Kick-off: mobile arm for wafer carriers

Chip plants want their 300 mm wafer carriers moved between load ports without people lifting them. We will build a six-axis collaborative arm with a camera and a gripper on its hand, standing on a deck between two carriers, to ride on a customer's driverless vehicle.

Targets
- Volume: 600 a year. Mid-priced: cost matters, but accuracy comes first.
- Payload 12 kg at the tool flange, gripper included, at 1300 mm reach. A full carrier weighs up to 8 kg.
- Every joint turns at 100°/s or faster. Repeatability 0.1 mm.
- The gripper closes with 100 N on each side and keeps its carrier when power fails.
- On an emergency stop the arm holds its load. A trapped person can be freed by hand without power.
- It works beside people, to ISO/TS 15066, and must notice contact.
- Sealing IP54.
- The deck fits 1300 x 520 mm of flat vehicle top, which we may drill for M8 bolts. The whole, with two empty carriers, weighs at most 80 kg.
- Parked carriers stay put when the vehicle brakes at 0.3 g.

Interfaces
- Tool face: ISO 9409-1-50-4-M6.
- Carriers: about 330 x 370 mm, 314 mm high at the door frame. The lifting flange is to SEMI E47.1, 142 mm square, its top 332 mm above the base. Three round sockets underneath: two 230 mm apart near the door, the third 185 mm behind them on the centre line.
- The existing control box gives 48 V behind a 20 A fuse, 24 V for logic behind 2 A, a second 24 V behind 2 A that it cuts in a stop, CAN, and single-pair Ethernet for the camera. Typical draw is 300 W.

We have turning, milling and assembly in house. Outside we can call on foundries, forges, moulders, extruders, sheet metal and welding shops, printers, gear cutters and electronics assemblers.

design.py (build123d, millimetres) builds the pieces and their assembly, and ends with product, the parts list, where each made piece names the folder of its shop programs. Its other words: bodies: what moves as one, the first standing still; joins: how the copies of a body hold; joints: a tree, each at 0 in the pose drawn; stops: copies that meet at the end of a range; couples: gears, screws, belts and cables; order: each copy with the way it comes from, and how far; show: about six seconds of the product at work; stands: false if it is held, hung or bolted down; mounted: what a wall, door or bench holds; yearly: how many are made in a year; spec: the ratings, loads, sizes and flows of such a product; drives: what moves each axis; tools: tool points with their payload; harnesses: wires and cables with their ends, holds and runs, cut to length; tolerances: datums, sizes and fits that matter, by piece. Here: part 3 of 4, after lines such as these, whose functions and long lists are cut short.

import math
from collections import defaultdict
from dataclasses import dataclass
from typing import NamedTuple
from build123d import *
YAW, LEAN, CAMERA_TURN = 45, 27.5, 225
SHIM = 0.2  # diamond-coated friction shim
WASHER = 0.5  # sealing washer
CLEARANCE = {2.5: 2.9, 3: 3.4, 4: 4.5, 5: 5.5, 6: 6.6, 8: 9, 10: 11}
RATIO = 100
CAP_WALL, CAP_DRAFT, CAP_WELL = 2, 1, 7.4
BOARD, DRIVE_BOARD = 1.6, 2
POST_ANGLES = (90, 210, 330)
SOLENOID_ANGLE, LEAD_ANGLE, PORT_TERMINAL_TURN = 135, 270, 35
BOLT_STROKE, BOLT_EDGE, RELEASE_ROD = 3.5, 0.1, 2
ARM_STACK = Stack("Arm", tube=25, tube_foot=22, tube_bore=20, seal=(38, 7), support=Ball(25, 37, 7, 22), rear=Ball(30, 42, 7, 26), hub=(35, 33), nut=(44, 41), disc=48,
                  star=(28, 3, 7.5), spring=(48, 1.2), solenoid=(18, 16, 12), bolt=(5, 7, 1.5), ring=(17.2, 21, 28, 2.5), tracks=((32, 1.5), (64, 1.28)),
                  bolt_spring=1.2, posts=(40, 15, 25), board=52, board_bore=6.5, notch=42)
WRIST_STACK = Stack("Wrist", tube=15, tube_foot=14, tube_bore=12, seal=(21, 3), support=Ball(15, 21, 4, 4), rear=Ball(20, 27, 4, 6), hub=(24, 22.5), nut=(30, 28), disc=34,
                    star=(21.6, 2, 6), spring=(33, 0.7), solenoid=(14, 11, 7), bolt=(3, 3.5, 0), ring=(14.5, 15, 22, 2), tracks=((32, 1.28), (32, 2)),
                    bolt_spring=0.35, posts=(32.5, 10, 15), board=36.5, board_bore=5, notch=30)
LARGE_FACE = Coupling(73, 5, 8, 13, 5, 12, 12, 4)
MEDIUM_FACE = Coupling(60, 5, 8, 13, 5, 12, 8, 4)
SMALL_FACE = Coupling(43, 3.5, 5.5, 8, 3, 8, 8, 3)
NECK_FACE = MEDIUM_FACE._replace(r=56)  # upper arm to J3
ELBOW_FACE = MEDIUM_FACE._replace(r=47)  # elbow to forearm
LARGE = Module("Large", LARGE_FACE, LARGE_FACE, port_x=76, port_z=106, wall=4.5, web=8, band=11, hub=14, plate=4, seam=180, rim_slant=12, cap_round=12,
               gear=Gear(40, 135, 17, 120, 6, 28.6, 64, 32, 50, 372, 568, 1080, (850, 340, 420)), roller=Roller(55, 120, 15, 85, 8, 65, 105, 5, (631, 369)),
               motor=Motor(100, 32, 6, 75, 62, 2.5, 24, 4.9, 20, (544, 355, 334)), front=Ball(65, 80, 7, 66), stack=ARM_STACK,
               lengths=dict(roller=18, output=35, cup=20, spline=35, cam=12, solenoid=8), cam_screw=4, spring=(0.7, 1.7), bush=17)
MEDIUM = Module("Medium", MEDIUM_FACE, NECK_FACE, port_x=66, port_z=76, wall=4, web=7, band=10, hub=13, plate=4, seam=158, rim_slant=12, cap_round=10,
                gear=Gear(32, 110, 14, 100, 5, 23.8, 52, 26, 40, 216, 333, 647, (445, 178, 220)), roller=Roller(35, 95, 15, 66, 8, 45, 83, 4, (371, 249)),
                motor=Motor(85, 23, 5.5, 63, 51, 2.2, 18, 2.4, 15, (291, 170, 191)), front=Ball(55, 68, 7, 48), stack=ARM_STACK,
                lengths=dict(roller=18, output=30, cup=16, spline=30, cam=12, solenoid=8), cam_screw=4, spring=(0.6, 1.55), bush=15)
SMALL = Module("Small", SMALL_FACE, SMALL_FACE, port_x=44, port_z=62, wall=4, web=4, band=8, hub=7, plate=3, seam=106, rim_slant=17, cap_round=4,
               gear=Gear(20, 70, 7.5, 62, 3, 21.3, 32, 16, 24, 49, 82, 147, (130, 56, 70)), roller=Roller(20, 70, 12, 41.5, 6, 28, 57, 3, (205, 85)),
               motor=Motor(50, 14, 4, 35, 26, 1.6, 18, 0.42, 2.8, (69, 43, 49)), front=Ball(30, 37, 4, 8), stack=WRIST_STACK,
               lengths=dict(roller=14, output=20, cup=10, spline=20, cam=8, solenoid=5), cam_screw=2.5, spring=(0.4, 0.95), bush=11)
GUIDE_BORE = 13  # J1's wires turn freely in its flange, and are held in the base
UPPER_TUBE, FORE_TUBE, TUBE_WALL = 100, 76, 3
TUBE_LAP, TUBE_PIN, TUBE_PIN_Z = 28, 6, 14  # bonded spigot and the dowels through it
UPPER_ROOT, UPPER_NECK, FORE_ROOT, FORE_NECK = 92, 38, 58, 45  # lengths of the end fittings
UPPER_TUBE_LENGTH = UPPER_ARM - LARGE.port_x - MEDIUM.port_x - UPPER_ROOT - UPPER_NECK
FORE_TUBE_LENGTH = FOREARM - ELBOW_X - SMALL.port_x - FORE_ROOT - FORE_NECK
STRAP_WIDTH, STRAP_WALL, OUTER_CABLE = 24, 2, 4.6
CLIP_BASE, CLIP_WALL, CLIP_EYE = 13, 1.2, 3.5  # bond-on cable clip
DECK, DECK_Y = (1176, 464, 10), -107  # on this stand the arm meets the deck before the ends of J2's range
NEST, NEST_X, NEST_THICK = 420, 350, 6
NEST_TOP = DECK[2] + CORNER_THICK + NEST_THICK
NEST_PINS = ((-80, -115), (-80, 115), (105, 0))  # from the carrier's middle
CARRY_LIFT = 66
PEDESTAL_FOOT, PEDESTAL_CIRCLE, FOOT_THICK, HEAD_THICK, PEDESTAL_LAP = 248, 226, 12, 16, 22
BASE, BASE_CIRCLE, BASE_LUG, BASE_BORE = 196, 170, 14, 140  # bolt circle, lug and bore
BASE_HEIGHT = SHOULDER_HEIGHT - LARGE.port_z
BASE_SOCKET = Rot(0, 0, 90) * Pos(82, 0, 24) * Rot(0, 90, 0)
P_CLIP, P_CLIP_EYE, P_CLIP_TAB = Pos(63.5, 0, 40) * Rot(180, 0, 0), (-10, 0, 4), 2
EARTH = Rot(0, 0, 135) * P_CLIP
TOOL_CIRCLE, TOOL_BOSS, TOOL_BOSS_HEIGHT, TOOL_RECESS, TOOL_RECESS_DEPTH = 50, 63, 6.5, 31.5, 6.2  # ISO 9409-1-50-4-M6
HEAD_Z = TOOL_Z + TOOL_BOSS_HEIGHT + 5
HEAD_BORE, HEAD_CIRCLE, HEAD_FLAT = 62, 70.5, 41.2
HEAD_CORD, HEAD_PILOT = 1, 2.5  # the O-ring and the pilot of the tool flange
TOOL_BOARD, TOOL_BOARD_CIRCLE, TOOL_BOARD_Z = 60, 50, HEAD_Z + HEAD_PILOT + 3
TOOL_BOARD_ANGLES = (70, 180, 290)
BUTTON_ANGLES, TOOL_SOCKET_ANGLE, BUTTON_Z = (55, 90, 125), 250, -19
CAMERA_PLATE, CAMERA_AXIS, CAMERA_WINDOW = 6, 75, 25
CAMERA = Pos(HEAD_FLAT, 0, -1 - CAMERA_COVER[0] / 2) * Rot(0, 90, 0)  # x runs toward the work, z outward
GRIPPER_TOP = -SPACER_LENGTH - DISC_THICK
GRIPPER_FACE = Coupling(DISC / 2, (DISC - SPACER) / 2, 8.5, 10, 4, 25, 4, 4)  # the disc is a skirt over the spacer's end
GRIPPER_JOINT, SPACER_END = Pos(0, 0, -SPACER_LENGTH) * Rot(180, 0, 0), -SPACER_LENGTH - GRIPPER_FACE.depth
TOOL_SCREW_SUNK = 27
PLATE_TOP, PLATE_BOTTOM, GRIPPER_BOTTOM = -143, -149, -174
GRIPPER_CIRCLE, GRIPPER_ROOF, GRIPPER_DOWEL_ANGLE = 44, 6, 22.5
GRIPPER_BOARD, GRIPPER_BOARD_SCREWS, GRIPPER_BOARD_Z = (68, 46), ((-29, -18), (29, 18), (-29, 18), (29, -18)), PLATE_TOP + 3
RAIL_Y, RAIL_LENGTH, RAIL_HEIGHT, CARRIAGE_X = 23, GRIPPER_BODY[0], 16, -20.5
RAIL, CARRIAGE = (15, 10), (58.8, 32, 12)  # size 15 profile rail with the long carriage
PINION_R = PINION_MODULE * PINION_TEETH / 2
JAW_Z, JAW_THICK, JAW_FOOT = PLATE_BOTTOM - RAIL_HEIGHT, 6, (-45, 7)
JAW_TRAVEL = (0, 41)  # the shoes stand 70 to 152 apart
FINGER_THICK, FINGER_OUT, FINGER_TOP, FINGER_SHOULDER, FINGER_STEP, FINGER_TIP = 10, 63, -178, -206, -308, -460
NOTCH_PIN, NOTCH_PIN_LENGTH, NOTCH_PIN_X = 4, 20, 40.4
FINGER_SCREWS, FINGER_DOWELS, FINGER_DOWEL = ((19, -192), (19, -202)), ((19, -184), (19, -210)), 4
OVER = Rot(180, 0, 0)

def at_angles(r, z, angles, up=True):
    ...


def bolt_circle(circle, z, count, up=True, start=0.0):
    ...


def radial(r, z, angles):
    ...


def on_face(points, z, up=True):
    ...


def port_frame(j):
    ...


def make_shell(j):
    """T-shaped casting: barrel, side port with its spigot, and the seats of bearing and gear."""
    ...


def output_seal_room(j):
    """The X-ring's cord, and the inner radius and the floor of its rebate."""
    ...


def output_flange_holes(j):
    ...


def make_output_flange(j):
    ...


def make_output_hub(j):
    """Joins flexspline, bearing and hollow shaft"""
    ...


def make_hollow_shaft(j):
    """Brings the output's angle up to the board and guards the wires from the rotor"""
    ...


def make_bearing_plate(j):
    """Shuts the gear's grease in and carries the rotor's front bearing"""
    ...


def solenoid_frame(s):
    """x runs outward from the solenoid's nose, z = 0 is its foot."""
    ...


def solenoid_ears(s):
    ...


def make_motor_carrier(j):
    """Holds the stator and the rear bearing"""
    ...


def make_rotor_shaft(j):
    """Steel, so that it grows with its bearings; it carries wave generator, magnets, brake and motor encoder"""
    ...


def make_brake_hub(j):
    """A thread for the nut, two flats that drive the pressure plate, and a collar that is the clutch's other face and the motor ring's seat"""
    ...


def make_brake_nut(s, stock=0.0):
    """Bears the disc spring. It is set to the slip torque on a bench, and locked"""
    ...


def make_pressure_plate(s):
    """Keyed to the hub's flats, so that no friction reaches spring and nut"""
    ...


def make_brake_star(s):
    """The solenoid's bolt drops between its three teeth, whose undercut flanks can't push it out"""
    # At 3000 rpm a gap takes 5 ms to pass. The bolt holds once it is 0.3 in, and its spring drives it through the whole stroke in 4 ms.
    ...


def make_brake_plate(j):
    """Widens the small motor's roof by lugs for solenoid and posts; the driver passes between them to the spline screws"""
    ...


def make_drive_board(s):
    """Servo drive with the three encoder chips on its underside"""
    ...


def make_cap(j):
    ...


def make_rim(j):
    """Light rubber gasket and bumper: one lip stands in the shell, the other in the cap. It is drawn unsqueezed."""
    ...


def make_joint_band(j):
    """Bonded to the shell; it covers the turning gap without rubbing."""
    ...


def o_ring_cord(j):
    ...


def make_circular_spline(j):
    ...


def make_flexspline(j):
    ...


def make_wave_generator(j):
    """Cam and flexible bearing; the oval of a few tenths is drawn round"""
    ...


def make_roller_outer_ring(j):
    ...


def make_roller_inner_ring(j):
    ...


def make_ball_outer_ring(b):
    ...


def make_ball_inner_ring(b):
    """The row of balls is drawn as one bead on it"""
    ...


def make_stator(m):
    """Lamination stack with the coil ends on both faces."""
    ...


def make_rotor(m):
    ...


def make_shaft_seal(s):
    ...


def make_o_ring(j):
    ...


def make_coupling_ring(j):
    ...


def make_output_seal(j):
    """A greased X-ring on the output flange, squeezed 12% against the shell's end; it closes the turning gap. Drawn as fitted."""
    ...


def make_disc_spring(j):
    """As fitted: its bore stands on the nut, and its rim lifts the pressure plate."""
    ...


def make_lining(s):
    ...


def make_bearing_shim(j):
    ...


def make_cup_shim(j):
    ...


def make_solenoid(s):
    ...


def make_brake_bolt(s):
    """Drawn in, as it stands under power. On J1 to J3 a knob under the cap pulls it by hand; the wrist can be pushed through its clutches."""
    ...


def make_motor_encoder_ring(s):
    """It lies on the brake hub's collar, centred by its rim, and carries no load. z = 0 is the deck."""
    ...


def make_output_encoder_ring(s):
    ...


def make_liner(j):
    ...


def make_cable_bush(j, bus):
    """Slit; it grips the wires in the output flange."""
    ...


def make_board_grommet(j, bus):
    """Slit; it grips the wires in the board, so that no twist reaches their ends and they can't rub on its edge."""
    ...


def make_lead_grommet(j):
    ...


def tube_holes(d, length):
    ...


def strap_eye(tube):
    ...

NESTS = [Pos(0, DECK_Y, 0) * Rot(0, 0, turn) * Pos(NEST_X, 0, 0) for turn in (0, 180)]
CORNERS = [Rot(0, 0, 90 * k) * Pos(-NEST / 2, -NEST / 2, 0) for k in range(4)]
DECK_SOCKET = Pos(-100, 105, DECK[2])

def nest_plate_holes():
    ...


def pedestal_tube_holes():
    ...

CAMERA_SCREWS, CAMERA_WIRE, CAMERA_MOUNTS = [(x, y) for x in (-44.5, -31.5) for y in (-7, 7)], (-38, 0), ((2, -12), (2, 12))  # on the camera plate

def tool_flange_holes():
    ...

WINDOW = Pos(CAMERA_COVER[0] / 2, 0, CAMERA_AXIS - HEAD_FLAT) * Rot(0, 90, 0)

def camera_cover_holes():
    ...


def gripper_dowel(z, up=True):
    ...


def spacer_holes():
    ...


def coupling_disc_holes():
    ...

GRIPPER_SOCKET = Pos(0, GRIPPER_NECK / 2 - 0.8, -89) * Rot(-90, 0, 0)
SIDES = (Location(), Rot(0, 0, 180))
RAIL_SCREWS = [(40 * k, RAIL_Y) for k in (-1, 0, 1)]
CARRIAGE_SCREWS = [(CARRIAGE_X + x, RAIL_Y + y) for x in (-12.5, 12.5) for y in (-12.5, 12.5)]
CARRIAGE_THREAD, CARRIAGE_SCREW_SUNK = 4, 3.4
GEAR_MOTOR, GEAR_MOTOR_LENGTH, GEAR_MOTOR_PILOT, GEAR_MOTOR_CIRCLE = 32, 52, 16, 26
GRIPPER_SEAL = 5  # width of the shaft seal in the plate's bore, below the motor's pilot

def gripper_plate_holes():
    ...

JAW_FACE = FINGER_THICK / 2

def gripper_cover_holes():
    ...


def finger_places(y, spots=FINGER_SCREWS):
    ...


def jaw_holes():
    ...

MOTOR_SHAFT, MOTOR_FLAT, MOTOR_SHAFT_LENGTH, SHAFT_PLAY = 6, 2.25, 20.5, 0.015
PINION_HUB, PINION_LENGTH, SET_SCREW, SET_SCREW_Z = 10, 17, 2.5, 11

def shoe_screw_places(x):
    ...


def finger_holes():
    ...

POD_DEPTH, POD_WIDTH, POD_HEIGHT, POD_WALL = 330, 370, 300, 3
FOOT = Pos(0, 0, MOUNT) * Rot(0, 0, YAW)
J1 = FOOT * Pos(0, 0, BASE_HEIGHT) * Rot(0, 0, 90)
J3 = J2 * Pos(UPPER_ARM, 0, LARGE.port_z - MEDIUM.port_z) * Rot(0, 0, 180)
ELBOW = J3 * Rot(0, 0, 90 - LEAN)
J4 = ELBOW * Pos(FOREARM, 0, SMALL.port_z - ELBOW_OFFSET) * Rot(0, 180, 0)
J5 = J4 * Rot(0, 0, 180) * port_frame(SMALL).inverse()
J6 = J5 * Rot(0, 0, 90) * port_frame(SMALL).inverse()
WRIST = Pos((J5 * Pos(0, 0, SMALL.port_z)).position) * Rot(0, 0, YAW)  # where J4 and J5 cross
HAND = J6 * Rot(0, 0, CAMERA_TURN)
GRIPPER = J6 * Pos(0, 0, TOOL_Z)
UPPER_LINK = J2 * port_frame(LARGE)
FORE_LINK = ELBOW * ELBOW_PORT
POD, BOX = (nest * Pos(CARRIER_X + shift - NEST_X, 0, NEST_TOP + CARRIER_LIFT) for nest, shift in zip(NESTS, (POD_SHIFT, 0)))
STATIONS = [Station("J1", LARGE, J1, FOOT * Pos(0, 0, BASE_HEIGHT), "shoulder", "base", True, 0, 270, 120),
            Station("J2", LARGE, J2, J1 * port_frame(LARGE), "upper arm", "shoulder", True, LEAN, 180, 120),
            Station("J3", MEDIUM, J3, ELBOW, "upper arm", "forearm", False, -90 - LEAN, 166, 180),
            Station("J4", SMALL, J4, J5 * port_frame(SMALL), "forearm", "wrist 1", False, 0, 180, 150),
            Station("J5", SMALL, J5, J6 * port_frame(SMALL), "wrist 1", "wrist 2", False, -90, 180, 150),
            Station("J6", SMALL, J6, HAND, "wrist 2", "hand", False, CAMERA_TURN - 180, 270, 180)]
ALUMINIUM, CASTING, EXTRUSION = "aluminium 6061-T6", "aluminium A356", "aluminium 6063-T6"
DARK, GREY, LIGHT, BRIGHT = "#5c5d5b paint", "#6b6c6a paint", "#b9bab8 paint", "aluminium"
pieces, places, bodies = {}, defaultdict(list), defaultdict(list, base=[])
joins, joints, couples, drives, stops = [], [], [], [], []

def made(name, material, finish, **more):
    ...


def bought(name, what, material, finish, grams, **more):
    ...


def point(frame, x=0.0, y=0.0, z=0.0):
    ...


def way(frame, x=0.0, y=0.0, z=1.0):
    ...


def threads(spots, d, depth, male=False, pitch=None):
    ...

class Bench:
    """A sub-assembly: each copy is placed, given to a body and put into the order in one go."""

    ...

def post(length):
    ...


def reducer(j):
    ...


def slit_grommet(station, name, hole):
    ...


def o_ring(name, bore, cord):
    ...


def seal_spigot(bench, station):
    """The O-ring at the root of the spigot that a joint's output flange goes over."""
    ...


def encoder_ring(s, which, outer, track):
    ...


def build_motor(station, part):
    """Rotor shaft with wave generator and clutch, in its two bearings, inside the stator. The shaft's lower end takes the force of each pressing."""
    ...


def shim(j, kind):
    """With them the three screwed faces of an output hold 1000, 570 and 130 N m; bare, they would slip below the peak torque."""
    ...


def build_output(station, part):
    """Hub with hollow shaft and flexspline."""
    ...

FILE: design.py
def build_stack(station, part, bench):
    """Output encoder, solenoid and board on top of the motor."""
    j, s, frame = station.size, station.size.stack, station.frame
    deck = frame * Pos(0, 0, j.z_deck)
    bench.put(encoder_ring(s, "output", s.ring[0], s.tracks[0]), 1, deck, station.output_body, join=(part["tube"], "glue"))
    what = f"locking solenoid 12 V, 2 W, pulled in at 48 V for 0.1 s, bolt {s.bolt[0]}, stroke {BOLT_STROKE}, sprung out by {s.bolt_spring} N when off" + ", with hand release" * bool(s.bolt[2])
    at = deck * solenoid_frame(s)
    part["solenoid"], bolt = bench.unit([(bought(f"{s.name} brake solenoid", what, "steel and copper", "zinc steel", round(math.prod(s.solenoid) / 160)), None),
                                         (bought(f"{s.name} brake bolt", what, "hardened steel", "bright steel", round(s.solenoid[0] * s.bolt[0] ** 2 / 180, 1)), f"{station.name} bolt")], at, travel=40)
    bench.screws("ISO4762", 3, j.lengths["solenoid"], on_face(solenoid_ears(s), 2), at)
    joints.append({"name": f"{station.name} brake", "type": "slide", "on": station.shell_body, "moves": f"{station.name} bolt",
                   "at": point(at, z=s.bolt[1]), "axis": way(at, -1, 0, 0), "range": [0, BOLT_STROKE]})
    drives.append({"joint": f"{station.name} brake", "by": [part["solenoid"], bolt], "rated": 2, "peak": 4, "speed": 100})
    bench.several(post(s.posts[1]), [frame * spot for spot in at_angles(s.posts[0], j.z_deck, POST_ANGLES)])
    part["board"] = bench.put(made(f"{s.name} drive board", "FR4", "green"), 1, frame * Pos(0, 0, j.z_board))
    part["grommet"] = bench.put(slit_grommet(station, "board grommet", 2 * s.board_bore), 1, frame * Pos(0, 0, j.z_board + DRIVE_BOARD), travel=20, join=(part["board"], "press"))
    part["posts"] = bench.several(post(s.posts[2]), [frame * spot for spot in at_angles(s.posts[0], j.z_board + DRIVE_BOARD, POST_ANGLES)])


def build_module(station):
    """A whole joint without its cap."""
    j, frame, size, b, part = station.size, station.frame, station.size.name, station.size.roller, parts[station.name]
    bench = Bench(station.name, frame, station.shell_body)
    part["shell"] = bench.put(made(f"{size} shell", CASTING, DARK))
    bench.clock(j.port, frame * port_frame(j), part["shell"])
    what = f"bolted crossed roller bearing {b.bore} x {b.d} x {b.width}, sealed, made to order with 8 plain holes of {CLEARANCE[j.gear.screw]} through the inner ring"
    rings = [bench.copy(bought(f"{size} output bearing outer ring", what, "bearing steel", "ground steel", b.grams[0]), frame, None),
             bench.copy(bought(f"{size} output bearing inner ring", what, "bearing steel", "ground steel", b.grams[1]), station.output, station.output_body)]
    bench.step(rings, frame, -1, 40)
    bench.screws("ISO4762", b.screw, j.lengths["roller"], bolt_circle(b.outer_circle, j.z_roller, b.count, False), sunk=b.screw + 0.4)
    bench.put(made(f"{size} joint band", "rubber NBR", "black rubber"), -1, frame * Pos(0, 0, j.z_band), join=(part["shell"], "glue"))
    bench.put(shim(j, "bearing"), 1, station.output * Pos(0, 0, j.z_hub), station.output_body)
    bench.take(build_output(station, part))
    bench.put(shim(j, "bearing"), -1, station.output * Pos(0, 0, j.z_roller - SHIM), station.output_body)
    front = Bench(f"{station.name} flange", station.output, station.output_body)
    flange = front.put(made(f"{size} output flange", "aluminium 7075-T6", BRIGHT))
    cord, inner, _ = output_seal_room(j)
    front.put(bought(f"{size} output seal", f"X-ring {2 * inner:.0f} x {cord}, nbr, greased", "rubber NBR", "black rubber", 1))
    bench.take(front, -1)
    bench.screws("ISO4762", j.gear.screw, j.lengths["output"], output_flange_holes(j)[0].places, station.output, station.output_body)
    if station.output_body == "base":
        bush = bought("Cable guide", f"plain bush {j.bush} x {GUIDE_BORE}", "PTFE", "white plastic", 3)
    else:
        bush = slit_grommet(station, "cable bush", j.bush)
    part["bush"] = bench.put(bush, 1, station.output * Pos(0, 0, j.output.depth) * OVER, station.output_body, join=(flange, "press"))
    bench.put(o_ring(f"{size} O ring", j.gear.d - 2 * o_ring_cord(j), o_ring_cord(j)))
    bench.put(bought(f"{size} circular spline", reducer(j), "ductile iron", "grey steel", j.gear.grams[0]))
    on, moves = (station.output_body, station.shell_body) if station.shell_turns else (station.shell_body, station.output_body)
    hinge = {"type": "hinge", "at": point(frame, z=j.z_roller + b.width / 2), "axis": way(frame)}
    joints.insert(STATIONS.index(station), {"name": station.name, "on": on, "moves": moves, **hinge, "range": [-station.limit - station.angle, station.limit - station.angle]})
    joints.append({"name": f"{station.name} rotor", "on": station.shell_body, "moves": f"{station.name} rotor", **hinge})
    bench.take(build_motor(station, part))
    bench.screws("ISO4762", j.gear.screw, j.lengths["spline"], bolt_circle(j.gear.circle, j.z_carrier + j.plate, 12, start=15))
    couples.append({"follows": f"{station.name} rotor", "drive": station.name, "ratio": RATIO if station.shell_turns else -RATIO, "between": [part["cam"], part["cup"]], "unit": True})
    drives.append({"joint": station.name, "by": [part["stator"], part["rotor"]], "rated": int(0.7 * RATIO * j.motor.torque), "peak": j.gear.peak, "speed": station.speed, "brake": True})
    build_stack(station, part, bench)
    return bench


def build_link(name, frame, end, body, tube, length, root, root_material):
    """A tube, bonded and pinned onto its two end fittings."""
    bench = Bench(name, frame, body)
    first = bench.put(made(f"{name} root", root_material, GREY))
    middle = bench.put(made(f"{name} tube", EXTRUSION, GREY), 1, frame * Pos(0, 0, root), travel=40, join=(first, "glue"))
    bench.put(made(f"{name} neck", ALUMINIUM, GREY), -1, end, travel=40, join=(middle, "glue"))
    bench.dowels(8, [frame * Pos(0, 0, root) * spot * Pos(0, 0, -8.2) for spot in tube_holes(tube, length)[0].places], middle)
    return bench


def build_stand(line):
    line.put(made("Deck", ALUMINIUM, BRIGHT))
    for nest in NESTS:
        line.several(made("Nest corner", ALUMINIUM, BRIGHT), [nest * Pos(0, 0, DECK[2]) * corner for corner in CORNERS])
        at = nest * Pos(0, 0, NEST_TOP - NEST_THICK)
        plate = line.put(made("Nest plate", ALUMINIUM, BRIGHT), 1, at)
        screws, pins = nest_plate_holes()
        line.screws("ISO10642", 6, 30, screws.places, at)
        for name, spots in (("Nest pin", pins.places[:len(NEST_PINS)]), ("Nest pad", pins.places[len(NEST_PINS):])):
            joins.extend([pin, plate, "press"] for pin in line.several(made(name, "stainless steel 303", "stainless steel"), [at * spot for spot in spots]))
    line.put(signal_socket(), 1, DECK_SOCKET)
    line.put(made("Pedestal foot", CASTING, BRIGHT), 1, Pos(0, 0, DECK[2]))
    tube = Pos(0, 0, DECK[2] + FOOT_THICK)
    line.screws("ISO4762", 8, 20, bolt_circle(PEDESTAL_CIRCLE, 0, 8, start=22.5), tube)
    line.put(made("Pedestal tube", EXTRUSION, BRIGHT), 1, tube)
    line.put(made("Pedestal head", ALUMINIUM, BRIGHT), -1, FOOT * OVER)
    for holes in pedestal_tube_holes():
        line.screws("ISO10642", 6, 16, holes.places, tube)
    line.dowels(12, [FOOT * spot for spot in bolt_circle(BASE_CIRCLE, -6, 2)], "Pedestal head-1")


def build_base():
    bench = Bench("foot", FOOT)
    bench.clock(LARGE_FACE, STATIONS[0].output, bench.put(made("Base", CASTING, "#d6d7d4 paint")))
    socket = bought("Base socket", "circular connector M23, panel, 4 power pins of 28 A and 4 signal pins", "brass", "nickel", 60, threads=threads([Location()], 20, 12, True, 1.5))
    bench.put(socket, 1, FOOT * BASE_SOCKET, travel=40)
    bench.put(bought("P clip", "nylon P-clip for a 6 mm bundle, M4", "PA66", "black plastic", 0.6), 1, FOOT * P_CLIP, travel=45)
    bench.screws("ISO4762", 4, 8, [P_CLIP], sunk=-P_CLIP_TAB)
    parts["base"]["earth"], = bench.screws("ISO4762", 4, 8, [EARTH], sunk=-0.8)
    return bench


def signal_socket():
    return bought("Signal socket", "front-mount M8 panel socket with M10 neck, 4 pins, 60 V, 3 A", "brass", "nickel", 6, threads=threads([Location()], 10, 9, True, 0.75))


def mount_board(bench, name, z, spots):
    """A board on nylon spacers; the spots lie on its underside."""
    bench.several(bought("Board spacer", "nylon spacer sleeve 3.2 x 6 x 3", "PA6", "white plastic", 0.1), [bench.frame * spot * Pos(0, 0, -3) for spot in spots])
    bench.put(made(name, "FR4", "green"), 1, bench.frame * Pos(0, 0, z))
    bench.screws("ISO4762", 3, 10, spots, sunk=-BOARD)


def build_tool_head():
    flange = Bench("tool flange", HAND, "hand")
    flange.put(made("Tool flange", "aluminium 7075-T6", BRIGHT))
    flange.put(o_ring("Tool flange O ring", HEAD_BORE, HEAD_CORD))
    mount_board(flange, "Tool board", TOOL_BOARD_Z, at_angles(TOOL_BOARD_CIRCLE / 2, TOOL_BOARD_Z, TOOL_BOARD_ANGLES))
    camera = Bench("camera", HAND * CAMERA, "hand")
    plate = camera.put(made("Camera plate", ALUMINIUM, BRIGHT))
    camera.put(made("Camera gasket", "rubber EPDM", "black rubber"), 1, camera.frame * Pos(0, 0, CAMERA_PLATE), join=(plate, "glue"))
    camera.put(bought("Camera", "camera module, 5 megapixels, autofocus lens, single-pair Ethernet 100BASE-T1, 24 V 3 W", "aluminium", "black plastic", 110, threads=threads(on_face(CAMERA_MOUNTS, CAMERA_PLATE, False), 3, 6)))
    camera.screws("ISO10642", 3, 10, on_face(CAMERA_MOUNTS, 0, False))
    bench = Bench("tool head", HAND, "hand")
    head = bench.put(made("Tool head", ALUMINIUM, BRIGHT))
    bench.clock(SMALL_FACE, HAND, head)
    button = bought("Button", "panel push button 10 mm, momentary, 24 V 1 A", "stainless steel", "white plastic", 5, threads=threads([Location()], 10, 11, True, 0.75))
    bench.several(button, [HAND * spot for spot in radial(SMALL.r - 1, BUTTON_Z, BUTTON_ANGLES)])
    bench.several(signal_socket(), [HAND * spot for spot in radial(SMALL.r - 1, BUTTON_Z, [TOOL_SOCKET_ANGLE])])
    bench.put(made("Light ring", "PC", "#6fa8c8 plastic"), -1, HAND * Pos(0, 0, HEAD_Z), join=(head, "glue"))  # bedded all round in clear polyurethane, which seals the light ways
    bench.take(flange, -1)
    bench.screws("ISO4762", 3, 8, tool_flange_holes()[2].places, sunk=2.5)
    bench.take(camera)
    bench.screws("ISO4762", 4, 12, on_face(CAMERA_SCREWS, CAMERA_PLATE), camera.frame)
    grommet = bought("Camera grommet", "slit silicone sleeve grommet for an 8 hole", "silicone", "black rubber", 0.4)
    bench.put(grommet, 1, camera.frame * Pos(*CAMERA_WIRE, CAMERA_PLATE), travel=18, join=("Camera plate-1", "press"))
    return bench


def build_camera_cover():
    bench = Bench("camera cover", HAND * CAMERA, "hand")
    cover = bench.put(made("Camera cover", "PC-ABS", "#c6c5c3 plastic"))
    bench.put(bought("Camera window", "glass window 25 x 2", "glass", "clear", 2.5), 1, bench.frame * WINDOW * Pos(0, 0, -0.6), travel=20, join=(cover, "glue"))
    return bench


def build_gripper_drive():
    """One pinion moves both jaws, each on a ball rail. The motor's limit of 1.5 N m gives 125 N a jaw."""
    # The shoes hold by their form. At the rated 100 N a carriage bears 29 N m and at the limit 36, of the 58 N m that it may.
    bench = Bench("gripper drive", GRIPPER, "hand")
    bench.put(made("Gripper plate", ALUMINIUM, BRIGHT))
    what = "planetary gear motor 32 mm, 24 V, 80 rpm, 1.5 N m, encoder and holding brake"
    motor, shaft = bench.unit([(bought("Gripper motor", what, "steel", "zinc steel", 190, threads=threads(bolt_circle(GEAR_MOTOR_CIRCLE, 0, 4, False, 45), 3, 6)), None),
                               (bought("Gripper motor shaft", what, "steel", "bright steel", 6), "pinion")], GRIPPER * Pos(0, 0, PLATE_TOP))
    bench.screws("ISO10642", 3, 10, gripper_plate_holes()[2].places)
    seal = bought("Gripper shaft seal", f"rotary shaft seal {MOTOR_SHAFT} x {GEAR_MOTOR_PILOT} x {GRIPPER_SEAL}, nbr", "rubber NBR", "black rubber", 1)
    bench.put(seal, -1, GRIPPER * Pos(0, 0, PLATE_TOP - 2 - GRIPPER_SEAL), join=("Gripper plate-1", "press"))
    at = GRIPPER * Pos(0, 0, JAW_Z - JAW_THICK)
    pinion = bench.put(made("Pinion", "alloy steel 42CrMo4", "blackened steel"), -1, at, "pinion")
    pieces["Set screw"] = {"bought": f"ISO4026 M{SET_SCREW}x{SET_SCREW}"}
    bench.several("Set screw", [at * spot for spot in radial(MOTOR_FLAT - SHAFT_PLAY + SET_SCREW, SET_SCREW_Z, [0])], "pinion", travel=4)
    joints.append({"name": "grip", "type": "hinge", "on": "hand", "moves": "pinion", "at": point(GRIPPER, z=JAW_Z), "axis": way(GRIPPER, z=-1),
                   "range": [grip(travel) for travel in JAW_TRAVEL]})
    drives.append({"joint": "grip", "by": [motor, shaft], "rated": 1.5, "peak": 1.5, "speed": 480, "brake": True})  # the board limits the current
    what = f"profile rail and carriage miniature 15, long, {RAIL_LENGTH} long, 6.37 kN"
    for side, body in zip(SIDES, JAWS):
        at = GRIPPER * side
        bench.put(bought("Rail", what, "bearing steel", "ground steel", 106), -1, at)
        bench.screws("ISO4762", 3, 10, on_face(RAIL_SCREWS, PLATE_BOTTOM - RAIL[1], False), at, sunk=4.5)
        carriage = bought("Carriage", what, "bearing steel", "ground steel", 92, threads=threads(on_face(CARRIAGE_SCREWS, JAW_Z, False), 3, CARRIAGE_THREAD))
        bench.step([bench.copy(carriage, at, body)], at * Rot(0, -90, 0), 1, 55)
        jaw = bench.put(made("Jaw", "steel C45", "blackened steel"), -1, at, body)
        bench.screws("ISO4762", 3, 6, jaw_holes()[0].places, at, body, sunk=CARRIAGE_SCREW_SUNK)
        joints.append({"name": body, "type": "slide", "on": "hand", "moves": body, "at": point(at, CARRIAGE_X, RAIL_Y, JAW_Z), "axis": way(at, 1, 0, 0), "range": list(JAW_TRAVEL)})
        couples.append({"follows": body, "drive": "grip", "ratio": math.radians(PINION_R), "between": [jaw, pinion]})
        stops.extend({"joint": body, "at": end, "between": [jaw, "Gripper cover-1"]} for end in JAW_TRAVEL)
    mount_board(bench, "Gripper board", GRIPPER_BOARD_Z, on_face(GRIPPER_BOARD_SCREWS, GRIPPER_BOARD_Z))
    return bench


def grip(travel):
    """The pinion's angle for a jaw's travel."""
    return round(math.degrees(travel / PINION_R), 1)


def build_finger(at, body):
    shoe = Bench(f"{body} shoe", at, body)
    bar = shoe.put(made("Shoe", EXTRUSION, "#bdbebb anodised aluminium"))
    shoe.dowels(NOTCH_PIN_LENGTH, [at * Pos(NOTCH_PIN_X, 0, FINGER_TIP + 1)], bar, NOTCH_PIN)
    bench = Bench(f"{body} finger", at, body)
    bench.put(made("Finger", ALUMINIUM, "#bdbebb anodised aluminium"))
    bench.take(shoe, 1, at * Rot(0, -90, 0), 30)
    bench.screws("ISO10642", 3, 16, shoe_screw_places(FINGER_OUT))
    return bench


def build_gripper():
    """Built and tried on a bench, with its coupling disc."""
    bench = Bench("gripper", GRIPPER, "hand")
    housing = bench.put(made("Gripper housing", CASTING, "#c9cac8 paint"))
    bench.dowels(16, [GRIPPER * spot for spot in gripper_dowel(GRIPPER_TOP - GRIPPER_ROOF)], housing, GRIPPER_FACE.dowel)
    bench.put(made("Coupling disc", ALUMINIUM, "black anodised aluminium"), travel=30)
    bench.screws("ISO10642", 4, 10, coupling_disc_holes()[0].places, deep=GRIPPER_FACE.depth)
    bench.put(signal_socket(), 1, GRIPPER * GRIPPER_SOCKET, travel=30)
    bench.take(build_gripper_drive(), -1, travel=70)
    bench.screws("ISO10642", 4, 12, gripper_plate_holes()[3].places, deep=RAIL_HEIGHT)
    bench.put(made("Gripper cover", ALUMINIUM, BRIGHT), -1, travel=80)
    bench.screws("ISO7380", 4, 40, gripper_cover_holes()[0].places)
    for k, (side, body) in enumerate(zip(SIDES, JAWS)):
        pins = [GRIPPER * side * spot for spot in finger_places(JAW_FACE + 8, FINGER_DOWELS)]
        bench.dowels(16, pins, f"Jaw-{k + 1}", FINGER_DOWEL, body)
        bench.take(build_finger(GRIPPER * side, body), 1, pins[0], 12)
        bench.screws("ISO4762", 4, 12, finger_holes()[0].places, GRIPPER * side, body, sunk=4.5)
    return bench


def mount_gripper(line):
    line.frame, line.body = GRIPPER, "hand"
    spacer = Bench("spacer", GRIPPER, "hand")
    spacer.put(made("Spacer", ALUMINIUM, BRIGHT))
    spacer.dowels(12, [GRIPPER * spot for spot in at_angles(TOOL_CIRCLE / 2, -7, [CAMERA_TURN])], "Spacer-1")
    line.take(spacer, -1, travel=70)
    line.screws("ISO4762", 6, 50, spacer_holes()[0].places, sunk=TOOL_SCREW_SUNK)
    line.take(build_gripper(), -1, travel=30)
    line.couple(GRIPPER_FACE, GRIPPER * GRIPPER_JOINT, "hand")


def build_carriers(line):
    """The work: two bought carriers, which rest on the nests' pins."""
    pod, box = "300 mm front-opening wafer pod", "300 mm wafer shipping box"
    prop = lambda name, what, finish, grams, at, body="base": line.copy(bought(name, what, "PC", finish, grams, prop=True), at, body)
    handles = [prop("Pod handle", pod, "#9aa09e plastic", 90, POD * Pos(0, side * (POD_WIDTH / 2 - 5), 0)) for side in (-1, 1)]
    line.step([prop("Pod shell", pod, "black plastic", 2700, POD), prop("Pod door", pod, "black plastic", 1000, POD), prop("Pod flange", pod, "black plastic", 180, POD),
               prop("Pod window", pod, "#6b3c1e plastic", 140, POD), *handles], POD, 1, 30)
    line.step([prop(f"Box {name}", box, finish, grams, BOX, "box")
               for name, finish, grams in (("shell", "#f1efe4 plastic", 2500), ("door", "#e9e6d8 plastic", 900), ("flange", "black plastic", 180))], BOX, 1, 30)
    joins.extend(["Pod shell-1", f"Nest pin-{k + 1}", "rests"] for k in range(3))
    joints.append({"name": "box", "type": "slide", "on": "base", "moves": "box", "at": point(BOX), "axis": [0, 0, 1], "range": [0, CARRY_LIFT], "comes_out": True})
    stops.append({"joint": "box", "at": 0, "between": ["Box shell-1", "Nest pin-4"]})


JAWS = ("right jaw", "left jaw")

# Link, body, tube, the strap's place with its eye on +x, and the turn of its buckle from there.
STRAPS = [("Upper arm", "upper arm", UPPER_TUBE, UPPER_LINK * Pos(0, 0, UPPER_ROOT + TUBE_PIN_Z) * Rot(0, 0, 118), -135),
          ("Upper arm", "upper arm", UPPER_TUBE, UPPER_LINK * Pos(0, 0, UPPER_ROOT + UPPER_TUBE_LENGTH - TUBE_PIN_Z) * Rot(0, 0, 100), -142),
          ("Forearm", "forearm", FORE_TUBE, FORE_LINK * Pos(0, 0, FORE_ROOT + TUBE_PIN_Z) * Rot(0, 0, 68), -54),
          ("Forearm", "forearm", FORE_TUBE, FORE_LINK * Pos(0, 0, FORE_ROOT + FORE_TUBE_LENGTH - TUBE_PIN_Z) * Rot(0, 0, 80), -40)]
# Module, its body, and the place of the cable clip on its shell
CLIPS = [("J1", "shoulder", J1 * radial(LARGE.r, 26, [-45])[0] * Rot(0, 0, 60)),
         ("J5", "wrist 1", J5 * radial(SMALL.r, SMALL.port_z, [-105])[0] * Rot(0, 0, 90)),
         ("J6", "wrist 2", J6 * radial(SMALL.r, 26, [125])[0] * Rot(0, 0, -30))]
parts = defaultdict(dict)  # the copies of each module that the wiring names


def build_elbow():
    bench = Bench("elbow", ELBOW, "forearm")
    elbow = bench.put(made("Elbow", CASTING, LIGHT))
    bench.clock(MEDIUM_FACE, ELBOW, elbow)
    bench.clock(ELBOW_FACE, FORE_LINK, elbow)
    seal_spigot(bench, STATIONS[2])
    return bench


def build_robot():
    line = Bench("robot")
    j1, j2, j3, j4, j5, j6 = [build_module(station) for station in STATIONS]
    build_stand(line)
    line.take(build_base(), travel=30)
    line.screws("ISO4762", 10, 30, bolt_circle(BASE_CIRCLE, BASE_LUG, 4, start=45), FOOT, deep=BASE_HEIGHT)
    seal_spigot(line, STATIONS[0])
    line.take(j1, travel=30)
    line.couple(LARGE_FACE, STATIONS[0].output, "base")
    seal_spigot(line, STATIONS[1])
    line.take(j2, travel=30)
    line.couple(LARGE_FACE, STATIONS[1].output, "shoulder")
    line.take(build_link("Upper arm", UPPER_LINK, J3 * port_frame(MEDIUM), "upper arm", UPPER_TUBE, UPPER_TUBE_LENGTH, UPPER_ROOT, CASTING), travel=30)
    line.couple(LARGE_FACE, UPPER_LINK, "upper arm")
    line.take(j3, 1, UPPER_LINK, 30)
    line.couple(NECK_FACE, J3 * port_frame(MEDIUM), "upper arm")
    line.take(build_elbow(), -1, travel=30)
    line.couple(MEDIUM_FACE, ELBOW, "forearm")
    line.take(build_link("Forearm", FORE_LINK, J4 * port_frame(SMALL), "forearm", FORE_TUBE, FORE_TUBE_LENGTH, FORE_ROOT, ALUMINIUM), travel=30)
    line.couple(ELBOW_FACE, FORE_LINK, "forearm")
    line.take(j4, 1, FORE_LINK, 30)
    line.couple(SMALL_FACE, J4 * port_frame(SMALL), "forearm")
    for before, following in zip(STATIONS[3:], (j5, j6, build_tool_head())):
        seal_spigot(following, before)
        line.take(following, -1, before.frame, 30)
        line.couple(SMALL_FACE, before.output, before.output_body)
    for station in STATIONS:
        j = station.size
        parts[station.name]["rim"] = line.put(made(f"{j.name} rim", "silicone", "#e6e7e5 rubber"), 1, station.frame, station.shell_body, 90)
        line.put(made(f"{j.name} cap", "PC-ABS", "#5a5b59 plastic"), 1, station.frame, station.shell_body, 60)
        wells = at_angles(j.stack.posts[0], j.z_well + CAP_WALL, POST_ANGLES)
        line.several(bought("Sealing washer", "nylon sealing washer 3 x 6.5 x 0.5", "PA66", "black plastic", 0.02), [station.frame * well for well in wells], station.shell_body, 5)
        line.screws("ISO7380", 3, 6, wells, station.frame, station.shell_body, sunk=-WASHER)
    # These bands are stretched over their links beforehand and rolled onto the seams last
    for name, at, body in (("Upper arm root", UPPER_LINK, "upper arm"), ("Upper arm neck", J3 * port_frame(MEDIUM), "upper arm"),
                           ("Forearm root", FORE_LINK, "forearm"), ("Forearm neck", J4 * port_frame(SMALL), "forearm")):
        line.put(made(f"{name} band", "rubber NBR", "black rubber"), 0, at, body, join=(f"{name}-1", "press"))
    line.take(build_camera_cover(), travel=70)
    line.screws("ISO7380", 3, 8, camera_cover_holes()[0].places, HAND * CAMERA, "hand")
    mount_gripper(line)
    for name, body, at in CLIPS:
        line.put(bought("Cable clip", "bond-on cable clip for 5 mm cable", "PA66", "black plastic", 0.5), 1, at, body, 10, (parts[name]["shell"], "glue"))
    for link, body, tube, at, turn in STRAPS:
        what = f"cable strap with ratchet buckle, {STRAP_WIDTH} wide, for a {tube} tube"
        strap = line.copy(bought(f"{link} strap", what, "polyamide webbing", "black fabric", 14), at, body)
        buckle = line.copy(bought(f"{link} buckle", what, "acetal", "white plastic", 4), at * Rot(0, 0, turn) * (OVER if link == "Forearm" else Location()), body)
        line.step([strap, buckle], at, 0, 0)
        joins.extend([[strap, f"{link} tube-1", "tie"], [strap, buckle, "tie"]])
    build_carriers(line)
    return line.steps


order = build_robot()

# 48 V, 20 A (40 A for a second): from the control box to the base socket, then from board to board. Its 20 A fuse guards AWG12; J3's board has an 8 A fuse
#     for the wrist's AWG18. On a stop the drives brake, and then the control box's contactor cuts this rail: gates and brakes lose their supply, and all six bolts
#     spring out. The braking resistor (52 V) belongs to the control box too.
# 24 V behind a 2 A fuse in the control box, in AWG24: it stays on in a stop, for the controllers, the encoders and their count of turns, and for the tool board.
# Each drive board: three half bridges for its motor (motor lead, J3), a switch for its brake (brake lead, J4), and the encoder chips.
#     The brake takes the 48 V behind a 1 A fuse: in full for 0.1 s to pull its bolt in, then pulsed down to 12 V to hold it.
# Two twisted pairs: CAN for the drives, and Ethernet for the camera alone.
# Tool board: light ring, three buttons (J2), and 0.5 A each, fused, for the tool socket (J3) and the camera (J4).
# The gripper's 24 V passes a 2 A fuse and a pole of the same contactor; its brake then holds the carrier. It goes with CAN from the deck socket by the outer
#     cable to the gripper board, and on to motor, brake and encoder (J2).
# Each bus is made and tested whole: its ferrules and small plugs pass the bores, and the grommets are slit.
PAIRS = {"CANH": "yellow", "CANL": "green", "ETH_P": "white", "ETH_N": "blue"}
GRIPPER_NETS, GRIPPER_AMPS = ("+24V", "CANH", "GND", "CANL"), (1.5, 0.1, 1.5, 0.1)  # M8 to IEC 61076-2-104: the supply on pins 1 and 3
COLOURS = ("red", "black", "yellow", "green", "orange", "grey", "white", "blue")
# Free lengths at a board: the motor's and the brake's leads; from the grommet, and from the port's fork to terminal and plug
LEADS = {"Large": dict(motor=50, brake=40, shaft=(40, 32), port=(55, 55)),
         "Medium": dict(motor=46, brake=40, shaft=(38, 32), port=(50, 50)),
         "Small": dict(motor=36, brake=32, shaft=(24, 26), port=(40, 40))}
harnesses = []


class Side(NamedTuple):
    """One end of a bus."""
    power: list  # the pins of 48 V, ground and 24 V
    data: list
    ends: dict
    holds: dict = {}
    runs: list = []


def on_board(board, ref, **more):
    return {"board": board, "ref": ref, **more}


def on_unit(copy, by, frame, **more):
    """The wires leave along the frame's z."""
    return {"on": copy, "by": by, "at": point(frame), "out": way(frame), "row": way(frame, 0, 1, 0), **more}


def pin_circle(frame, d, count):
    return {str(pin): point(frame * spot) for pin, spot in enumerate(bolt_circle(d, 0, count), 1)}


def contacts(end, *numbers):
    return [f"{end}.{number}" for number in numbers]


def taped(copy, frame, face):
    """Just inside a fitting's mouth."""
    return {"by": "tape", "on": copy, "at": point(frame, 3.4 - face.bore, 0, face.depth + 6), "along": way(frame)}


def bush(station, **when):
    j = station.size
    return {"by": parts[station.name]["bush"], "at": point(station.output, z=j.output.depth + j.web / 2 + 1), "along": way(station.output), **when}


def harness(name, after, ends, run, nets, size, amps, colours=COLOURS):
    """Pin for pin between two ends."""
    wires = [[net, f"a.{pin}", f"b.{pin}", f"AWG28 flex twisted pair {PAIRS[net]}" if net in PAIRS else f"{size} {colour}", load]
             for pin, (net, colour, load) in enumerate(zip(nets, colours, amps), 1)]
    harnesses.append({"name": name, "after": after, "ends": dict(zip("ab", ends)), "runs": [["a", *run, "b"]], "wires": wires})


def bus(name, after, a, b, runs, size, amps, feed="+48V", **holds):
    rails = ((feed, f"AWG{size} flex PTFE red", amps), ("GND", f"AWG{size} flex PTFE black", amps), ("+24V", "AWG24 flex PTFE orange", min(amps, 1.5)))
    wires = [[net, start, end, wire, load] for (net, wire, load), start, end in zip(rails, a.power, b.power) if net]
    wires += [[net, start, end, f"AWG28 flex twisted pair {colour}", 0.05] for (net, colour), start, end in zip(PAIRS.items(), a.data, b.data)]
    harnesses.append({"name": name, "after": after, "ends": a.ends | b.ends, "holds": a.holds | b.holds | holds, "runs": a.runs + runs + b.runs, "wires": wires})
    return wires


def data_plug(station, ref, **when):
    return on_board(parts[station.name]["board"], ref, keyed="needless: the two sockets are wired in parallel", **when)


def shaft_side(station, feed_pin=1, **when):
    """From the grommet on. Below it the wires lie loose in the hollow shaft and take the joint's turn."""
    j, part, (power, data) = station.size, parts[station.name], LEADS[station.size.name]["shaft"]
    return Side(contacts("shaft power", feed_pin, 2, 3), contacts("shaft data", 1, 2, 3, 4),
                {"shaft power": on_board(part["board"], "J1", out=way(station.frame, 1, 0, 0), **when), "shaft data": data_plug(station, "J5", **when)},
                {"grommet": {"by": part["grommet"], "at": point(station.frame, z=j.z_board + DRIVE_BOARD / 2), "along": way(station.frame), **when}},
                [["grommet", power, "shaft power"], ["grommet", data, "shaft data"]])


def port_side(station, **when):
    """From a fork beside the motor through the board's notch. The fork has the joint's name."""
    j, name, board, (power, data) = station.size, station.name, parts[station.name]["board"], LEADS[station.size.name]["port"]
    gap, over = (j.motor.d / 2 + 2.5 + j.room) / 2, j.z_board + DRIVE_BOARD
    return Side(contacts(f"{name} power", 1, 2, 3), contacts(f"{name} data", 1, 2, 3, 4),
                {f"{name} power": on_board(board, "J2", out=way(station.frame * Rot(0, 0, PORT_TERMINAL_TURN), 0, -1, 0), **when), f"{name} data": data_plug(station, "J6", **when)},
                {name: {"at": point(station.frame, gap, 0, j.z_board - 10), "along": way(station.frame), "body": station.shell_body}},
                [[name, power, point(station.frame, j.stack.notch + 4, 2, over + 3), f"{name} power"],
                 [name, data, point(station.frame, j.stack.notch + 2, -2, over + 6), f"{name} data"]])


def wire_joint(station):
    j, part, s, lengths = station.size, parts[station.name], station.size.stack, LEADS[station.size.name]
    side, gap = station.frame * Rot(0, 0, LEAD_ANGLE), j.motor.d / 2 + 8
    start, (size, circle) = side * radial(j.motor.d / 2 - j.motor.rim, j.lead_z + 0.7, [0])[0], {"Large": (12, 3.4), "Medium": (14, 2.8), "Small": (22, 1.4)}[j.name]
    harness(f"{station.name} motor lead", part["board"], [on_unit(part["stator"], "lead", start, pins=pin_circle(start, circle, 3)), on_board(part["board"], "J3")],
            [lengths["motor"], point(side, gap, 0, j.lead_z + 8), point(side, min(gap, s.board), 0, j.z_board)], "UVW", f"AWG{size} PTFE", [j.motor.amps] * 3)
    start = station.frame * Pos(0, 0, j.z_deck) * solenoid_frame(s) * Pos(s.solenoid[0] - 2, s.solenoid[1] / 2, s.solenoid[2] - 2.5) * Rot(-90, 0, 0) * Rot(0, 0, 90)
    notch = station.frame * Rot(0, 0, SOLENOID_ANGLE + 30)
    harness(f"{station.name} brake lead", part["board"], [on_unit(part["solenoid"], "lead", start, pitch=1), on_board(part["board"], "J4")],
            [lengths["brake"], point(notch, s.board - 2, 0, j.z_board + 1)], ("COIL", "BRAKE"), "AWG26 PTFE", [0.2] * 2)


def wire_bus():
    j1, j2, j3, j4, j5, j6 = STATIONS
    lugs, earth = FOOT * BASE_SOCKET * Pos(0, 0, -12) * OVER, FOOT * EARTH
    inlet = Side(contacts("socket", 1, 3, 4), contacts("socket", 5, 6, 7, 8), runs=[["socket", 65, "earth"]],
                 ends={"socket": on_unit("Base socket-1", "solder", lugs, pins=pin_circle(lugs, 11, 8)),
                       "earth": {"on": parts["base"]["earth"], "by": "ring M4", "at": point(earth), "out": way(earth, -1, 0, 0), "row": way(earth)}})
    coil = [point(FOOT, *spot) for spot in ((38, -32, 32), (8, -28, 32), (0, -6, 48))]
    wires = bus("Base bus", parts["base"]["earth"], inlet, shaft_side(j1, after="@J1"),
                [["socket", 95, "clip", 295, *coil, *[point(J1, z=z) for z in (LARGE.z_roller, LARGE.z_plate)], "grommet"]], 12, 20,
                clip={"by": "P clip-1", "at": point(FOOT * P_CLIP, *P_CLIP_EYE), "along": way(FOOT, 0, -1, 0)})
    wires.append(["PE", "socket.2", "earth.1", "AWG12 PTFE green-yellow"])  # pin 2 is the M23 insert's leading earth contact
    bus("Shoulder bus", parts["J2"]["grommet"], port_side(j1, after="@J2"), shaft_side(j2), [["J1", 76, "bush", 172, "grommet"]], 12, 20, bush=bush(j2))
    through_tube = [point(UPPER_LINK, 16 - UPPER_TUBE / 2, 0, UPPER_ROOT + z) for z in (0, UPPER_TUBE_LENGTH - TUBE_LAP)]
    bus("Upper arm bus", "Upper arm neck-1", port_side(j2, after="@Upper arm"), port_side(j3, after="@J3"),
        [["J2", 40, "root"], {"via": ["root", 470, *through_tube, "neck"], "cover": "braid"}, ["neck", 58, "J3"]], 12, 20,
        root=taped("Upper arm root-1", UPPER_LINK, LARGE_FACE), neck=taped("Upper arm neck-1", J3 * port_frame(MEDIUM), NECK_FACE))
    bus("Forearm bus", "Forearm neck-1", shaft_side(j3, 4, after="@Forearm"), port_side(j4, after="@J4"),
        [["grommet", 150, "bush", 110, point(ELBOW, 20, 0, -20), "root"], {"via": ["root", 440, "neck"], "cover": "braid"}, ["neck", 26, "J4"]], 18, 7.3, "WRIST>+48V",
        bush=bush(j3, after="@Forearm"), root=taped("Forearm root-1", FORE_LINK, ELBOW_FACE), neck=taped("Forearm neck-1", J4 * port_frame(SMALL), SMALL_FACE))
    for name, before, following, amps in (("First wrist bus", j4, j5, 5), ("Second wrist bus", j5, j6, 2.7)):
        bus(name, parts[before.name]["grommet"], shaft_side(before), port_side(following, after=f"@{following.name}"),
            [["grommet", 105, "bush", 47, following.name]], 18, amps, bush=bush(before))
    tool = Side([None, *contacts("tool", 2, 1)], contacts("tool", 3, 4, 5, 6), {"tool": on_board("Tool board-1", "J1")})
    bus("Tool bus", "Tool board-1", shaft_side(j6, after="@tool head"), tool, [["grommet", 105, "bush", 38, "tool"]], 24, 1.1, None, bush=bush(j6, after="@tool head"))


def wire_hand():
    inward = lambda r, angle: HAND * radial(r, BUTTON_Z, [angle])[0] * OVER
    names = ("FREE", "POINT", "GRIP")
    harnesses.append({"name": "Buttons", "after": "Light ring-1", "runs": [[name, 58, "plug"] for name in names],
                      "ends": {"plug": on_board("Tool board-1", "J2"),
                               **{name: on_unit(f"Button-{k + 1}", "solder", inward(SMALL.r - 12, BUTTON_ANGLES[k]), pitch=2) for k, name in enumerate(names)}},
                      "wires": [[net, f"{name}.{pin}", f"plug.{2 * k + pin}", f"AWG28 PTFE {COLOURS[pin - 1]}", 0.01] for k, name in enumerate(names) for pin, net in ((1, name), (2, "GND"))]})
    fine = "AWG26 PTFE"
    harness("Tool socket lead", "Light ring-1", [on_unit("Signal socket-2", "solder", inward(SMALL.r - 10, TOOL_SOCKET_ANGLE), pitch=1.5), on_board("Tool board-1", "J3")],
            [58], ("TOOL_24V", "SENSE", "GND", "OUT"), fine, (0.5, 0.01, 0.5, 0.5))
    harness("Camera lead", "Camera grommet-1", [on_unit("Camera-1", "lead", HAND * CAMERA * Pos(-8, 0, 18) * Rot(0, -90, 0), pitch=1), on_board("Tool board-1", "J4")],
            [70, point(HAND * CAMERA, *CAMERA_WIRE, CAMERA_PLATE), point(HAND * CAMERA, *CAMERA_WIRE, -10)], ("CAMERA_24V", "GND", "ETH_P", "ETH_N"), fine, (0.2, 0.2, 0.05, 0.05))
    harness("Gripper inlet", "Signal socket-3", [on_unit("Signal socket-3", "solder", GRIPPER * GRIPPER_SOCKET * Pos(0, 0, -9) * OVER, pitch=1.5), on_board("Gripper board-1", "J1")],
            [98, point(GRIPPER, -20, 8, -100)], GRIPPER_NETS, fine, GRIPPER_AMPS, ("red", "yellow", "black", "green"))
    harness("Gripper motor lead", "Gripper board-1", [on_unit("Gripper motor-1", "lead", GRIPPER * radial(GEAR_MOTOR / 2 - 1, PLATE_TOP + 44, [0])[0], pitch=1), on_board("Gripper board-1", "J2")],
            [37], ("M1", "M2", "+24V", "BRAKE", "+3V3", "GND", "A", "B"), fine, (1.5, 1.5, 0.1, 0.1, 0.02, 0.02, 0.01, 0.01))


def wire_outside():
    """Strapped to both links and clipped to the shells before and after them, so that each axis has a loop of its own."""
    pedestal = [[-100, 125, 170], [-100, 230, 220], [-140, 200, 290], [-80, 100, 335]]
    shoulder = [[80, 85, 400], [145, 120, 450], [150, 170, 510], [90, 195, 530], [0, 205, 515], [-70, 220, 530]]
    elbow = [[104, 350, 935], [176, 345, 974], [250, 320, 1012], [240, 240, 1045], [165, 190, 1062]]
    at_wrist = lambda *spots: [point(WRIST, *spot) for spot in spots]
    over_j4 = at_wrist((20, -135, 48), (-50, -130, 45), (-45, -70, 48))
    over_j5 = at_wrist((-20, 80, 30), (-100, 110, 30), (-175, 70, 30), (-175, 15, 15))
    over_j6 = at_wrist((-115, 65, -90), (-105, 160, -140), (-106, 160, -205))
    cores = [[net, str(pin), str(pin), colour, amps] for pin, (net, colour, amps) in enumerate(zip(GRIPPER_NETS, ("brown", "white", "blue", "black"), GRIPPER_AMPS), 1)]
    straps = {f"strap {k}": {"by": f"{link} strap-{k % 2 + 1}", "at": point(at, strap_eye(tube)), "along": way(at)} for k, (link, _, tube, at, _) in enumerate(STRAPS)}
    clips = {f"clip {k}": {"by": f"Cable clip-{k + 1}", "at": point(at, z=CLIP_EYE), "along": way(at, 1, 0, 0)} for k, (_, _, at) in enumerate(CLIPS)}
    harnesses.append({"name": "Gripper cable", "after": "Forearm strap-2", "holds": straps | clips,
                      "ends": {"deck": on_unit("Signal socket-1", "M8 4", DECK_SOCKET * Pos(0, 0, 3)), "gripper": on_unit("Signal socket-3", "M8 4", GRIPPER * GRIPPER_SOCKET * Pos(0, 0, 3))},
                      "runs": [["deck", 780, *pedestal, "clip 0", 550, *shoulder, "strap 0", 338, "strap 1", 520, *elbow, "strap 2", 323, [-20, 27, 1066], "strap 3",
                                345, *over_j4, "clip 1", 405, *over_j5, "clip 2", 450, *over_j6, "gripper"]],
                      "cables": [{"kind": "4x0.25 robot cable", "d": OUTER_CABLE, "from": "deck", "to": "gripper", "cores": cores}]})


for station in STATIONS:
    wire_joint(station)
wire_bus()
wire_hand()
wire_outside()


def copies(name, piece):
    return [place * piece for place in places[name]]


if __name__ == "__main__":
    assembly = Compound(children=[
        *copies("Large shell", make_shell(LARGE)),  # Large shell
        *copies("Large output bearing outer ring", make_roller_outer_ring(LARGE)),  # Large output bearing outer ring
        *copies("Large output bearing inner ring", make_roller_inner_ring(LARGE)),  # Large output bearing inner ring
        *copies("Large joint band", make_joint_band(LARGE)),  # Large joint band
        *copies("Large bearing shim", make_bearing_shim(LARGE)),  # Large bearing shim
        *copies("Large output hub", make_output_hub(LARGE)),  # Large output hub
        *copies("Large hollow shaft", make_hollow_shaft(LARGE)),  # Large hollow shaft
        *copies("Large liner", make_liner(LARGE)),  # Large liner
        *copies("Large cup shim", make_cup_shim(LARGE)),  # Large cup shim
        *copies("Large flexspline", make_flexspline(LARGE)),  # Large flexspline
        *copies("Large output flange", make_output_flange(LARGE)),  # Large output flange
        *copies("Large output seal", make_output_seal(LARGE)),  # Large output seal
        *copies("Large coupling O ring", make_coupling_ring(LARGE)),  # Large coupling O ring
        *copies("Large cable bush", make_cable_bush(LARGE, "Large")),  # Large cable bush
        *copies("Large board grommet", make_board_grommet(LARGE, "Large")),  # Large board grommet
        *copies("Large O ring", make_o_ring(LARGE)),  # Large O ring
        *copies("Large circular spline", make_circular_spline(LARGE)),  # Large circular spline
        *copies("Large motor carrier", make_motor_carrier(LARGE)),  # Large motor carrier
        *copies("Large stator", make_stator(LARGE.motor)),  # Large stator
        *copies("Large lead grommet", make_lead_grommet(LARGE)),  # Large lead grommet
        *copies("Large rotor shaft", make_rotor_shaft(LARGE)),  # Large rotor shaft
        *copies("Large wave generator", make_wave_generator(LARGE)),  # Large wave generator
        *copies("Large front bearing inner ring", make_ball_inner_ring(LARGE.front)),  # Large front bearing inner ring
        *copies("Large front bearing outer ring", make_ball_outer_ring(LARGE.front)),  # Large front bearing outer ring
        *copies("Large bearing plate", make_bearing_plate(LARGE)),  # Large bearing plate
        *copies("Large rotor", make_rotor(LARGE.motor)),  # Large rotor
        *copies("Large disc spring", make_disc_spring(LARGE)),  # Large disc spring
        *copies("Large rim", make_rim(LARGE)),  # Large rim
        *copies("Large cap", make_cap(LARGE)),  # Large cap
        *copies("Medium shell", make_shell(MEDIUM)),  # Medium shell
        *copies("Medium output bearing outer ring", make_roller_outer_ring(MEDIUM)),  # Medium output bearing outer ring
        *copies("Medium output bearing inner ring", make_roller_inner_ring(MEDIUM)),  # Medium output bearing inner ring
        *copies("Medium joint band", make_joint_band(MEDIUM)),  # Medium joint band
        *copies("Medium bearing shim", make_bearing_shim(MEDIUM)),  # Medium bearing shim
        *copies("Medium output hub", make_output_hub(MEDIUM)),  # Medium output hub
        *copies("Medium hollow shaft", make_hollow_shaft(MEDIUM)),  # Medium hollow shaft
        *copies("Medium liner", make_liner(MEDIUM)),  # Medium liner
        *copies("Medium cup shim", make_cup_shim(MEDIUM)),  # Medium cup shim
        *copies("Medium flexspline", make_flexspline(MEDIUM)),  # Medium flexspline
        *copies("Medium output flange", make_output_flange(MEDIUM)),  # Medium output flange
        *copies("Medium output seal", make_output_seal(MEDIUM)),  # Medium output seal
        *copies("Medium coupling O ring", make_coupling_ring(MEDIUM)),  # Medium coupling O ring
        *copies("Medium cable bush", make_cable_bush(MEDIUM, "Medium")),  # Medium cable bush
        *copies("Medium board grommet", make_board_grommet(MEDIUM, "Medium")),  # Medium board grommet
        *copies("Medium O ring", make_o_ring(MEDIUM)),  # Medium O ring
        *copies("Medium circular spline", make_circular_spline(MEDIUM)),  # Medium circular spline
        *copies("Medium motor carrier", make_motor_carrier(MEDIUM)),  # Medium motor carrier
        *copies("Medium stator", make_stator(MEDIUM.motor)),  # Medium stator
        *copies("Medium lead grommet", make_lead_grommet(MEDIUM)),  # Medium lead grommet
        *copies("Medium rotor shaft", make_rotor_shaft(MEDIUM)),  # Medium rotor shaft
        *copies("Medium wave generator", make_wave_generator(MEDIUM)),  # Medium wave generator
        *copies("Medium front bearing inner ring", make_ball_inner_ring(MEDIUM.front)),  # Medium front bearing inner ring
        *copies("Medium front bearing outer ring", make_ball_outer_ring(MEDIUM.front)),  # Medium front bearing outer ring
        *copies("Medium bearing plate", make_bearing_plate(MEDIUM)),  # Medium bearing plate
        *copies("Medium rotor", make_rotor(MEDIUM.motor)),  # Medium rotor
        *copies("Medium disc spring", make_disc_spring(MEDIUM)),  # Medium disc spring
        *copies("Medium rim", make_rim(MEDIUM)),  # Medium rim
        *copies("Medium cap", make_cap(MEDIUM)),  # Medium cap
        *copies("Small shell", make_shell(SMALL)),  # Small shell
        *copies("Small output bearing outer ring", make_roller_outer_ring(SMALL)),  # Small output bearing outer ring
        *copies("Small output bearing inner ring", make_roller_inner_ring(SMALL)),  # Small output bearing inner ring
        *copies("Small joint band", make_joint_band(SMALL)),  # Small joint band
        *copies("Small bearing shim", make_bearing_shim(SMALL)),  # Small bearing shim
        *copies("Small output hub", make_output_hub(SMALL)),  # Small output hub
        *copies("Small hollow shaft", make_hollow_shaft(SMALL)),  # Small hollow shaft
        *copies("Small liner", make_liner(SMALL)),  # Small liner
        *copies("Small cup shim", make_cup_shim(SMALL)),  # Small cup shim
        *copies("Small flexspline", make_flexspline(SMALL)),  # Small flexspline
        *copies("Small output flange", make_output_flange(SMALL)),  # Small output flange
        *copies("Small output seal", make_output_seal(SMALL)),  # Small output seal
        *copies("Small coupling O ring", make_coupling_ring(SMALL)),  # Small coupling O ring
        *copies("Small cable bush", make_cable_bush(SMALL, "Small")),  # Small cable bush
        *copies("Small board grommet", make_board_grommet(SMALL, "Small")),  # Small board grommet
        *copies("Tool cable bush", make_cable_bush(SMALL, "Tool")),  # Tool cable bush
        *copies("Tool board grommet", make_board_grommet(SMALL, "Tool")),  # Tool board grommet
        *copies("Small O ring", make_o_ring(SMALL)),  # Small O ring
        *copies("Small circular spline", make_circular_spline(SMALL)),  # Small circular spline
        *copies("Small motor carrier", make_motor_carrier(SMALL)),  # Small motor carrier
        *copies("Small stator", make_stator(SMALL.motor)),  # Small stator
        *copies("Small lead grommet", make_lead_grommet(SMALL)),  # Small lead grommet
        *copies("Small rotor shaft", make_rotor_shaft(SMALL)),  # Small rotor shaft
        *copies("Small wave generator", make_wave_generator(SMALL)),  # Small wave generator
        *copies("Small front bearing inner ring", make_ball_inner_ring(SMALL.front)),  # Small front bearing inner ring
        *copies("Small front bearing outer ring", make_ball_outer_ring(SMALL.front)),  # Small front bearing outer ring
        *copies("Small bearing plate", make_bearing_plate(SMALL)),  # Small bearing plate
        *copies("Small rotor", make_rotor(SMALL.motor)),  # Small rotor
        *copies("Small disc spring", make_disc_spring(SMALL)),  # Small disc spring
        *copies("Small rim", make_rim(SMALL)),  # Small rim
        *copies("Small cap", make_cap(SMALL)),  # Small cap
        *copies("Arm shaft seal", make_shaft_seal(ARM_STACK)),  # Arm shaft seal
        *copies("Arm support bearing inner ring", make_ball_inner_ring(ARM_STACK.support)),  # Arm support bearing inner ring
        *copies("Arm support bearing outer ring", make_ball_outer_ring(ARM_STACK.support)),  # Arm support bearing outer ring
        *copies("Arm rear bearing inner ring", make_ball_inner_ring(ARM_STACK.rear)),  # Arm rear bearing inner ring
        *copies("Arm rear bearing outer ring", make_ball_outer_ring(ARM_STACK.rear)),  # Arm rear bearing outer ring
        *copies("Arm brake hub", make_brake_hub(LARGE)),  # Arm brake hub
        *copies("Arm brake star", make_brake_star(ARM_STACK)),  # Arm brake star
        *copies("Arm brake lining", make_lining(ARM_STACK)),  # Arm brake lining
        *copies("Arm pressure plate", make_pressure_plate(ARM_STACK)),  # Arm pressure plate
        *copies("Arm brake nut", make_brake_nut(ARM_STACK)),  # Arm brake nut
        *copies("Arm motor encoder ring", make_motor_encoder_ring(ARM_STACK)),  # Arm motor encoder ring
        *copies("Arm output encoder ring", make_output_encoder_ring(ARM_STACK)),  # Arm output encoder ring
        *copies("Arm brake solenoid", make_solenoid(ARM_STACK)),  # Arm brake solenoid
        *copies("Arm brake bolt", make_brake_bolt(ARM_STACK)),  # Arm brake bolt
        *copies("Arm drive board", make_drive_board(ARM_STACK)),  # Arm drive board
        *copies("Wrist shaft seal", make_shaft_seal(WRIST_STACK)),  # Wrist shaft seal
        *copies("Wrist support bearing inner ring", make_ball_inner_ring(WRIST_STACK.support)),  # Wrist support bearing inner ring
        *copies("Wrist support bearing outer ring", make_ball_outer_ring(WRIST_STACK.support)),  # Wrist support bearing outer ring
        *copies("Wrist rear bearing inner ring", make_ball_inner_ring(WRIST_STACK.rear)),  # Wrist rear bearing inner ring
        *copies("Wrist rear bearing outer ring", make_ball_outer_ring(WRIST_STACK.rear)),  # Wrist rear bearing outer ring
        *copies("Wrist brake plate", make_brake_plate(SMALL)),  # Wrist brake plate
        *copies("Wrist brake hub", make_brake_hub(SMALL)),  # Wrist brake hub
        *copies("Wrist brake star", make_brake_star(WRIST_STACK)),  # Wrist brake star
        *copies("Wrist brake lining", make_lining(WRIST_STACK)),  # Wrist brake lining
        *copies("Wrist pressure plate", make_pressure_plate(WRIST_STACK)),  # Wrist pressure plate
        *copies("Wrist brake nut", make_brake_nut(WRIST_STACK)),  # Wrist brake nut
        *copies("Wrist motor encoder ring", make_motor_encoder_ring(WRIST_STACK)),  # Wrist motor encoder ring
        *copies("Wrist output encoder ring", make_output_encoder_ring(WRIST_STACK)),  # Wrist output encoder ring
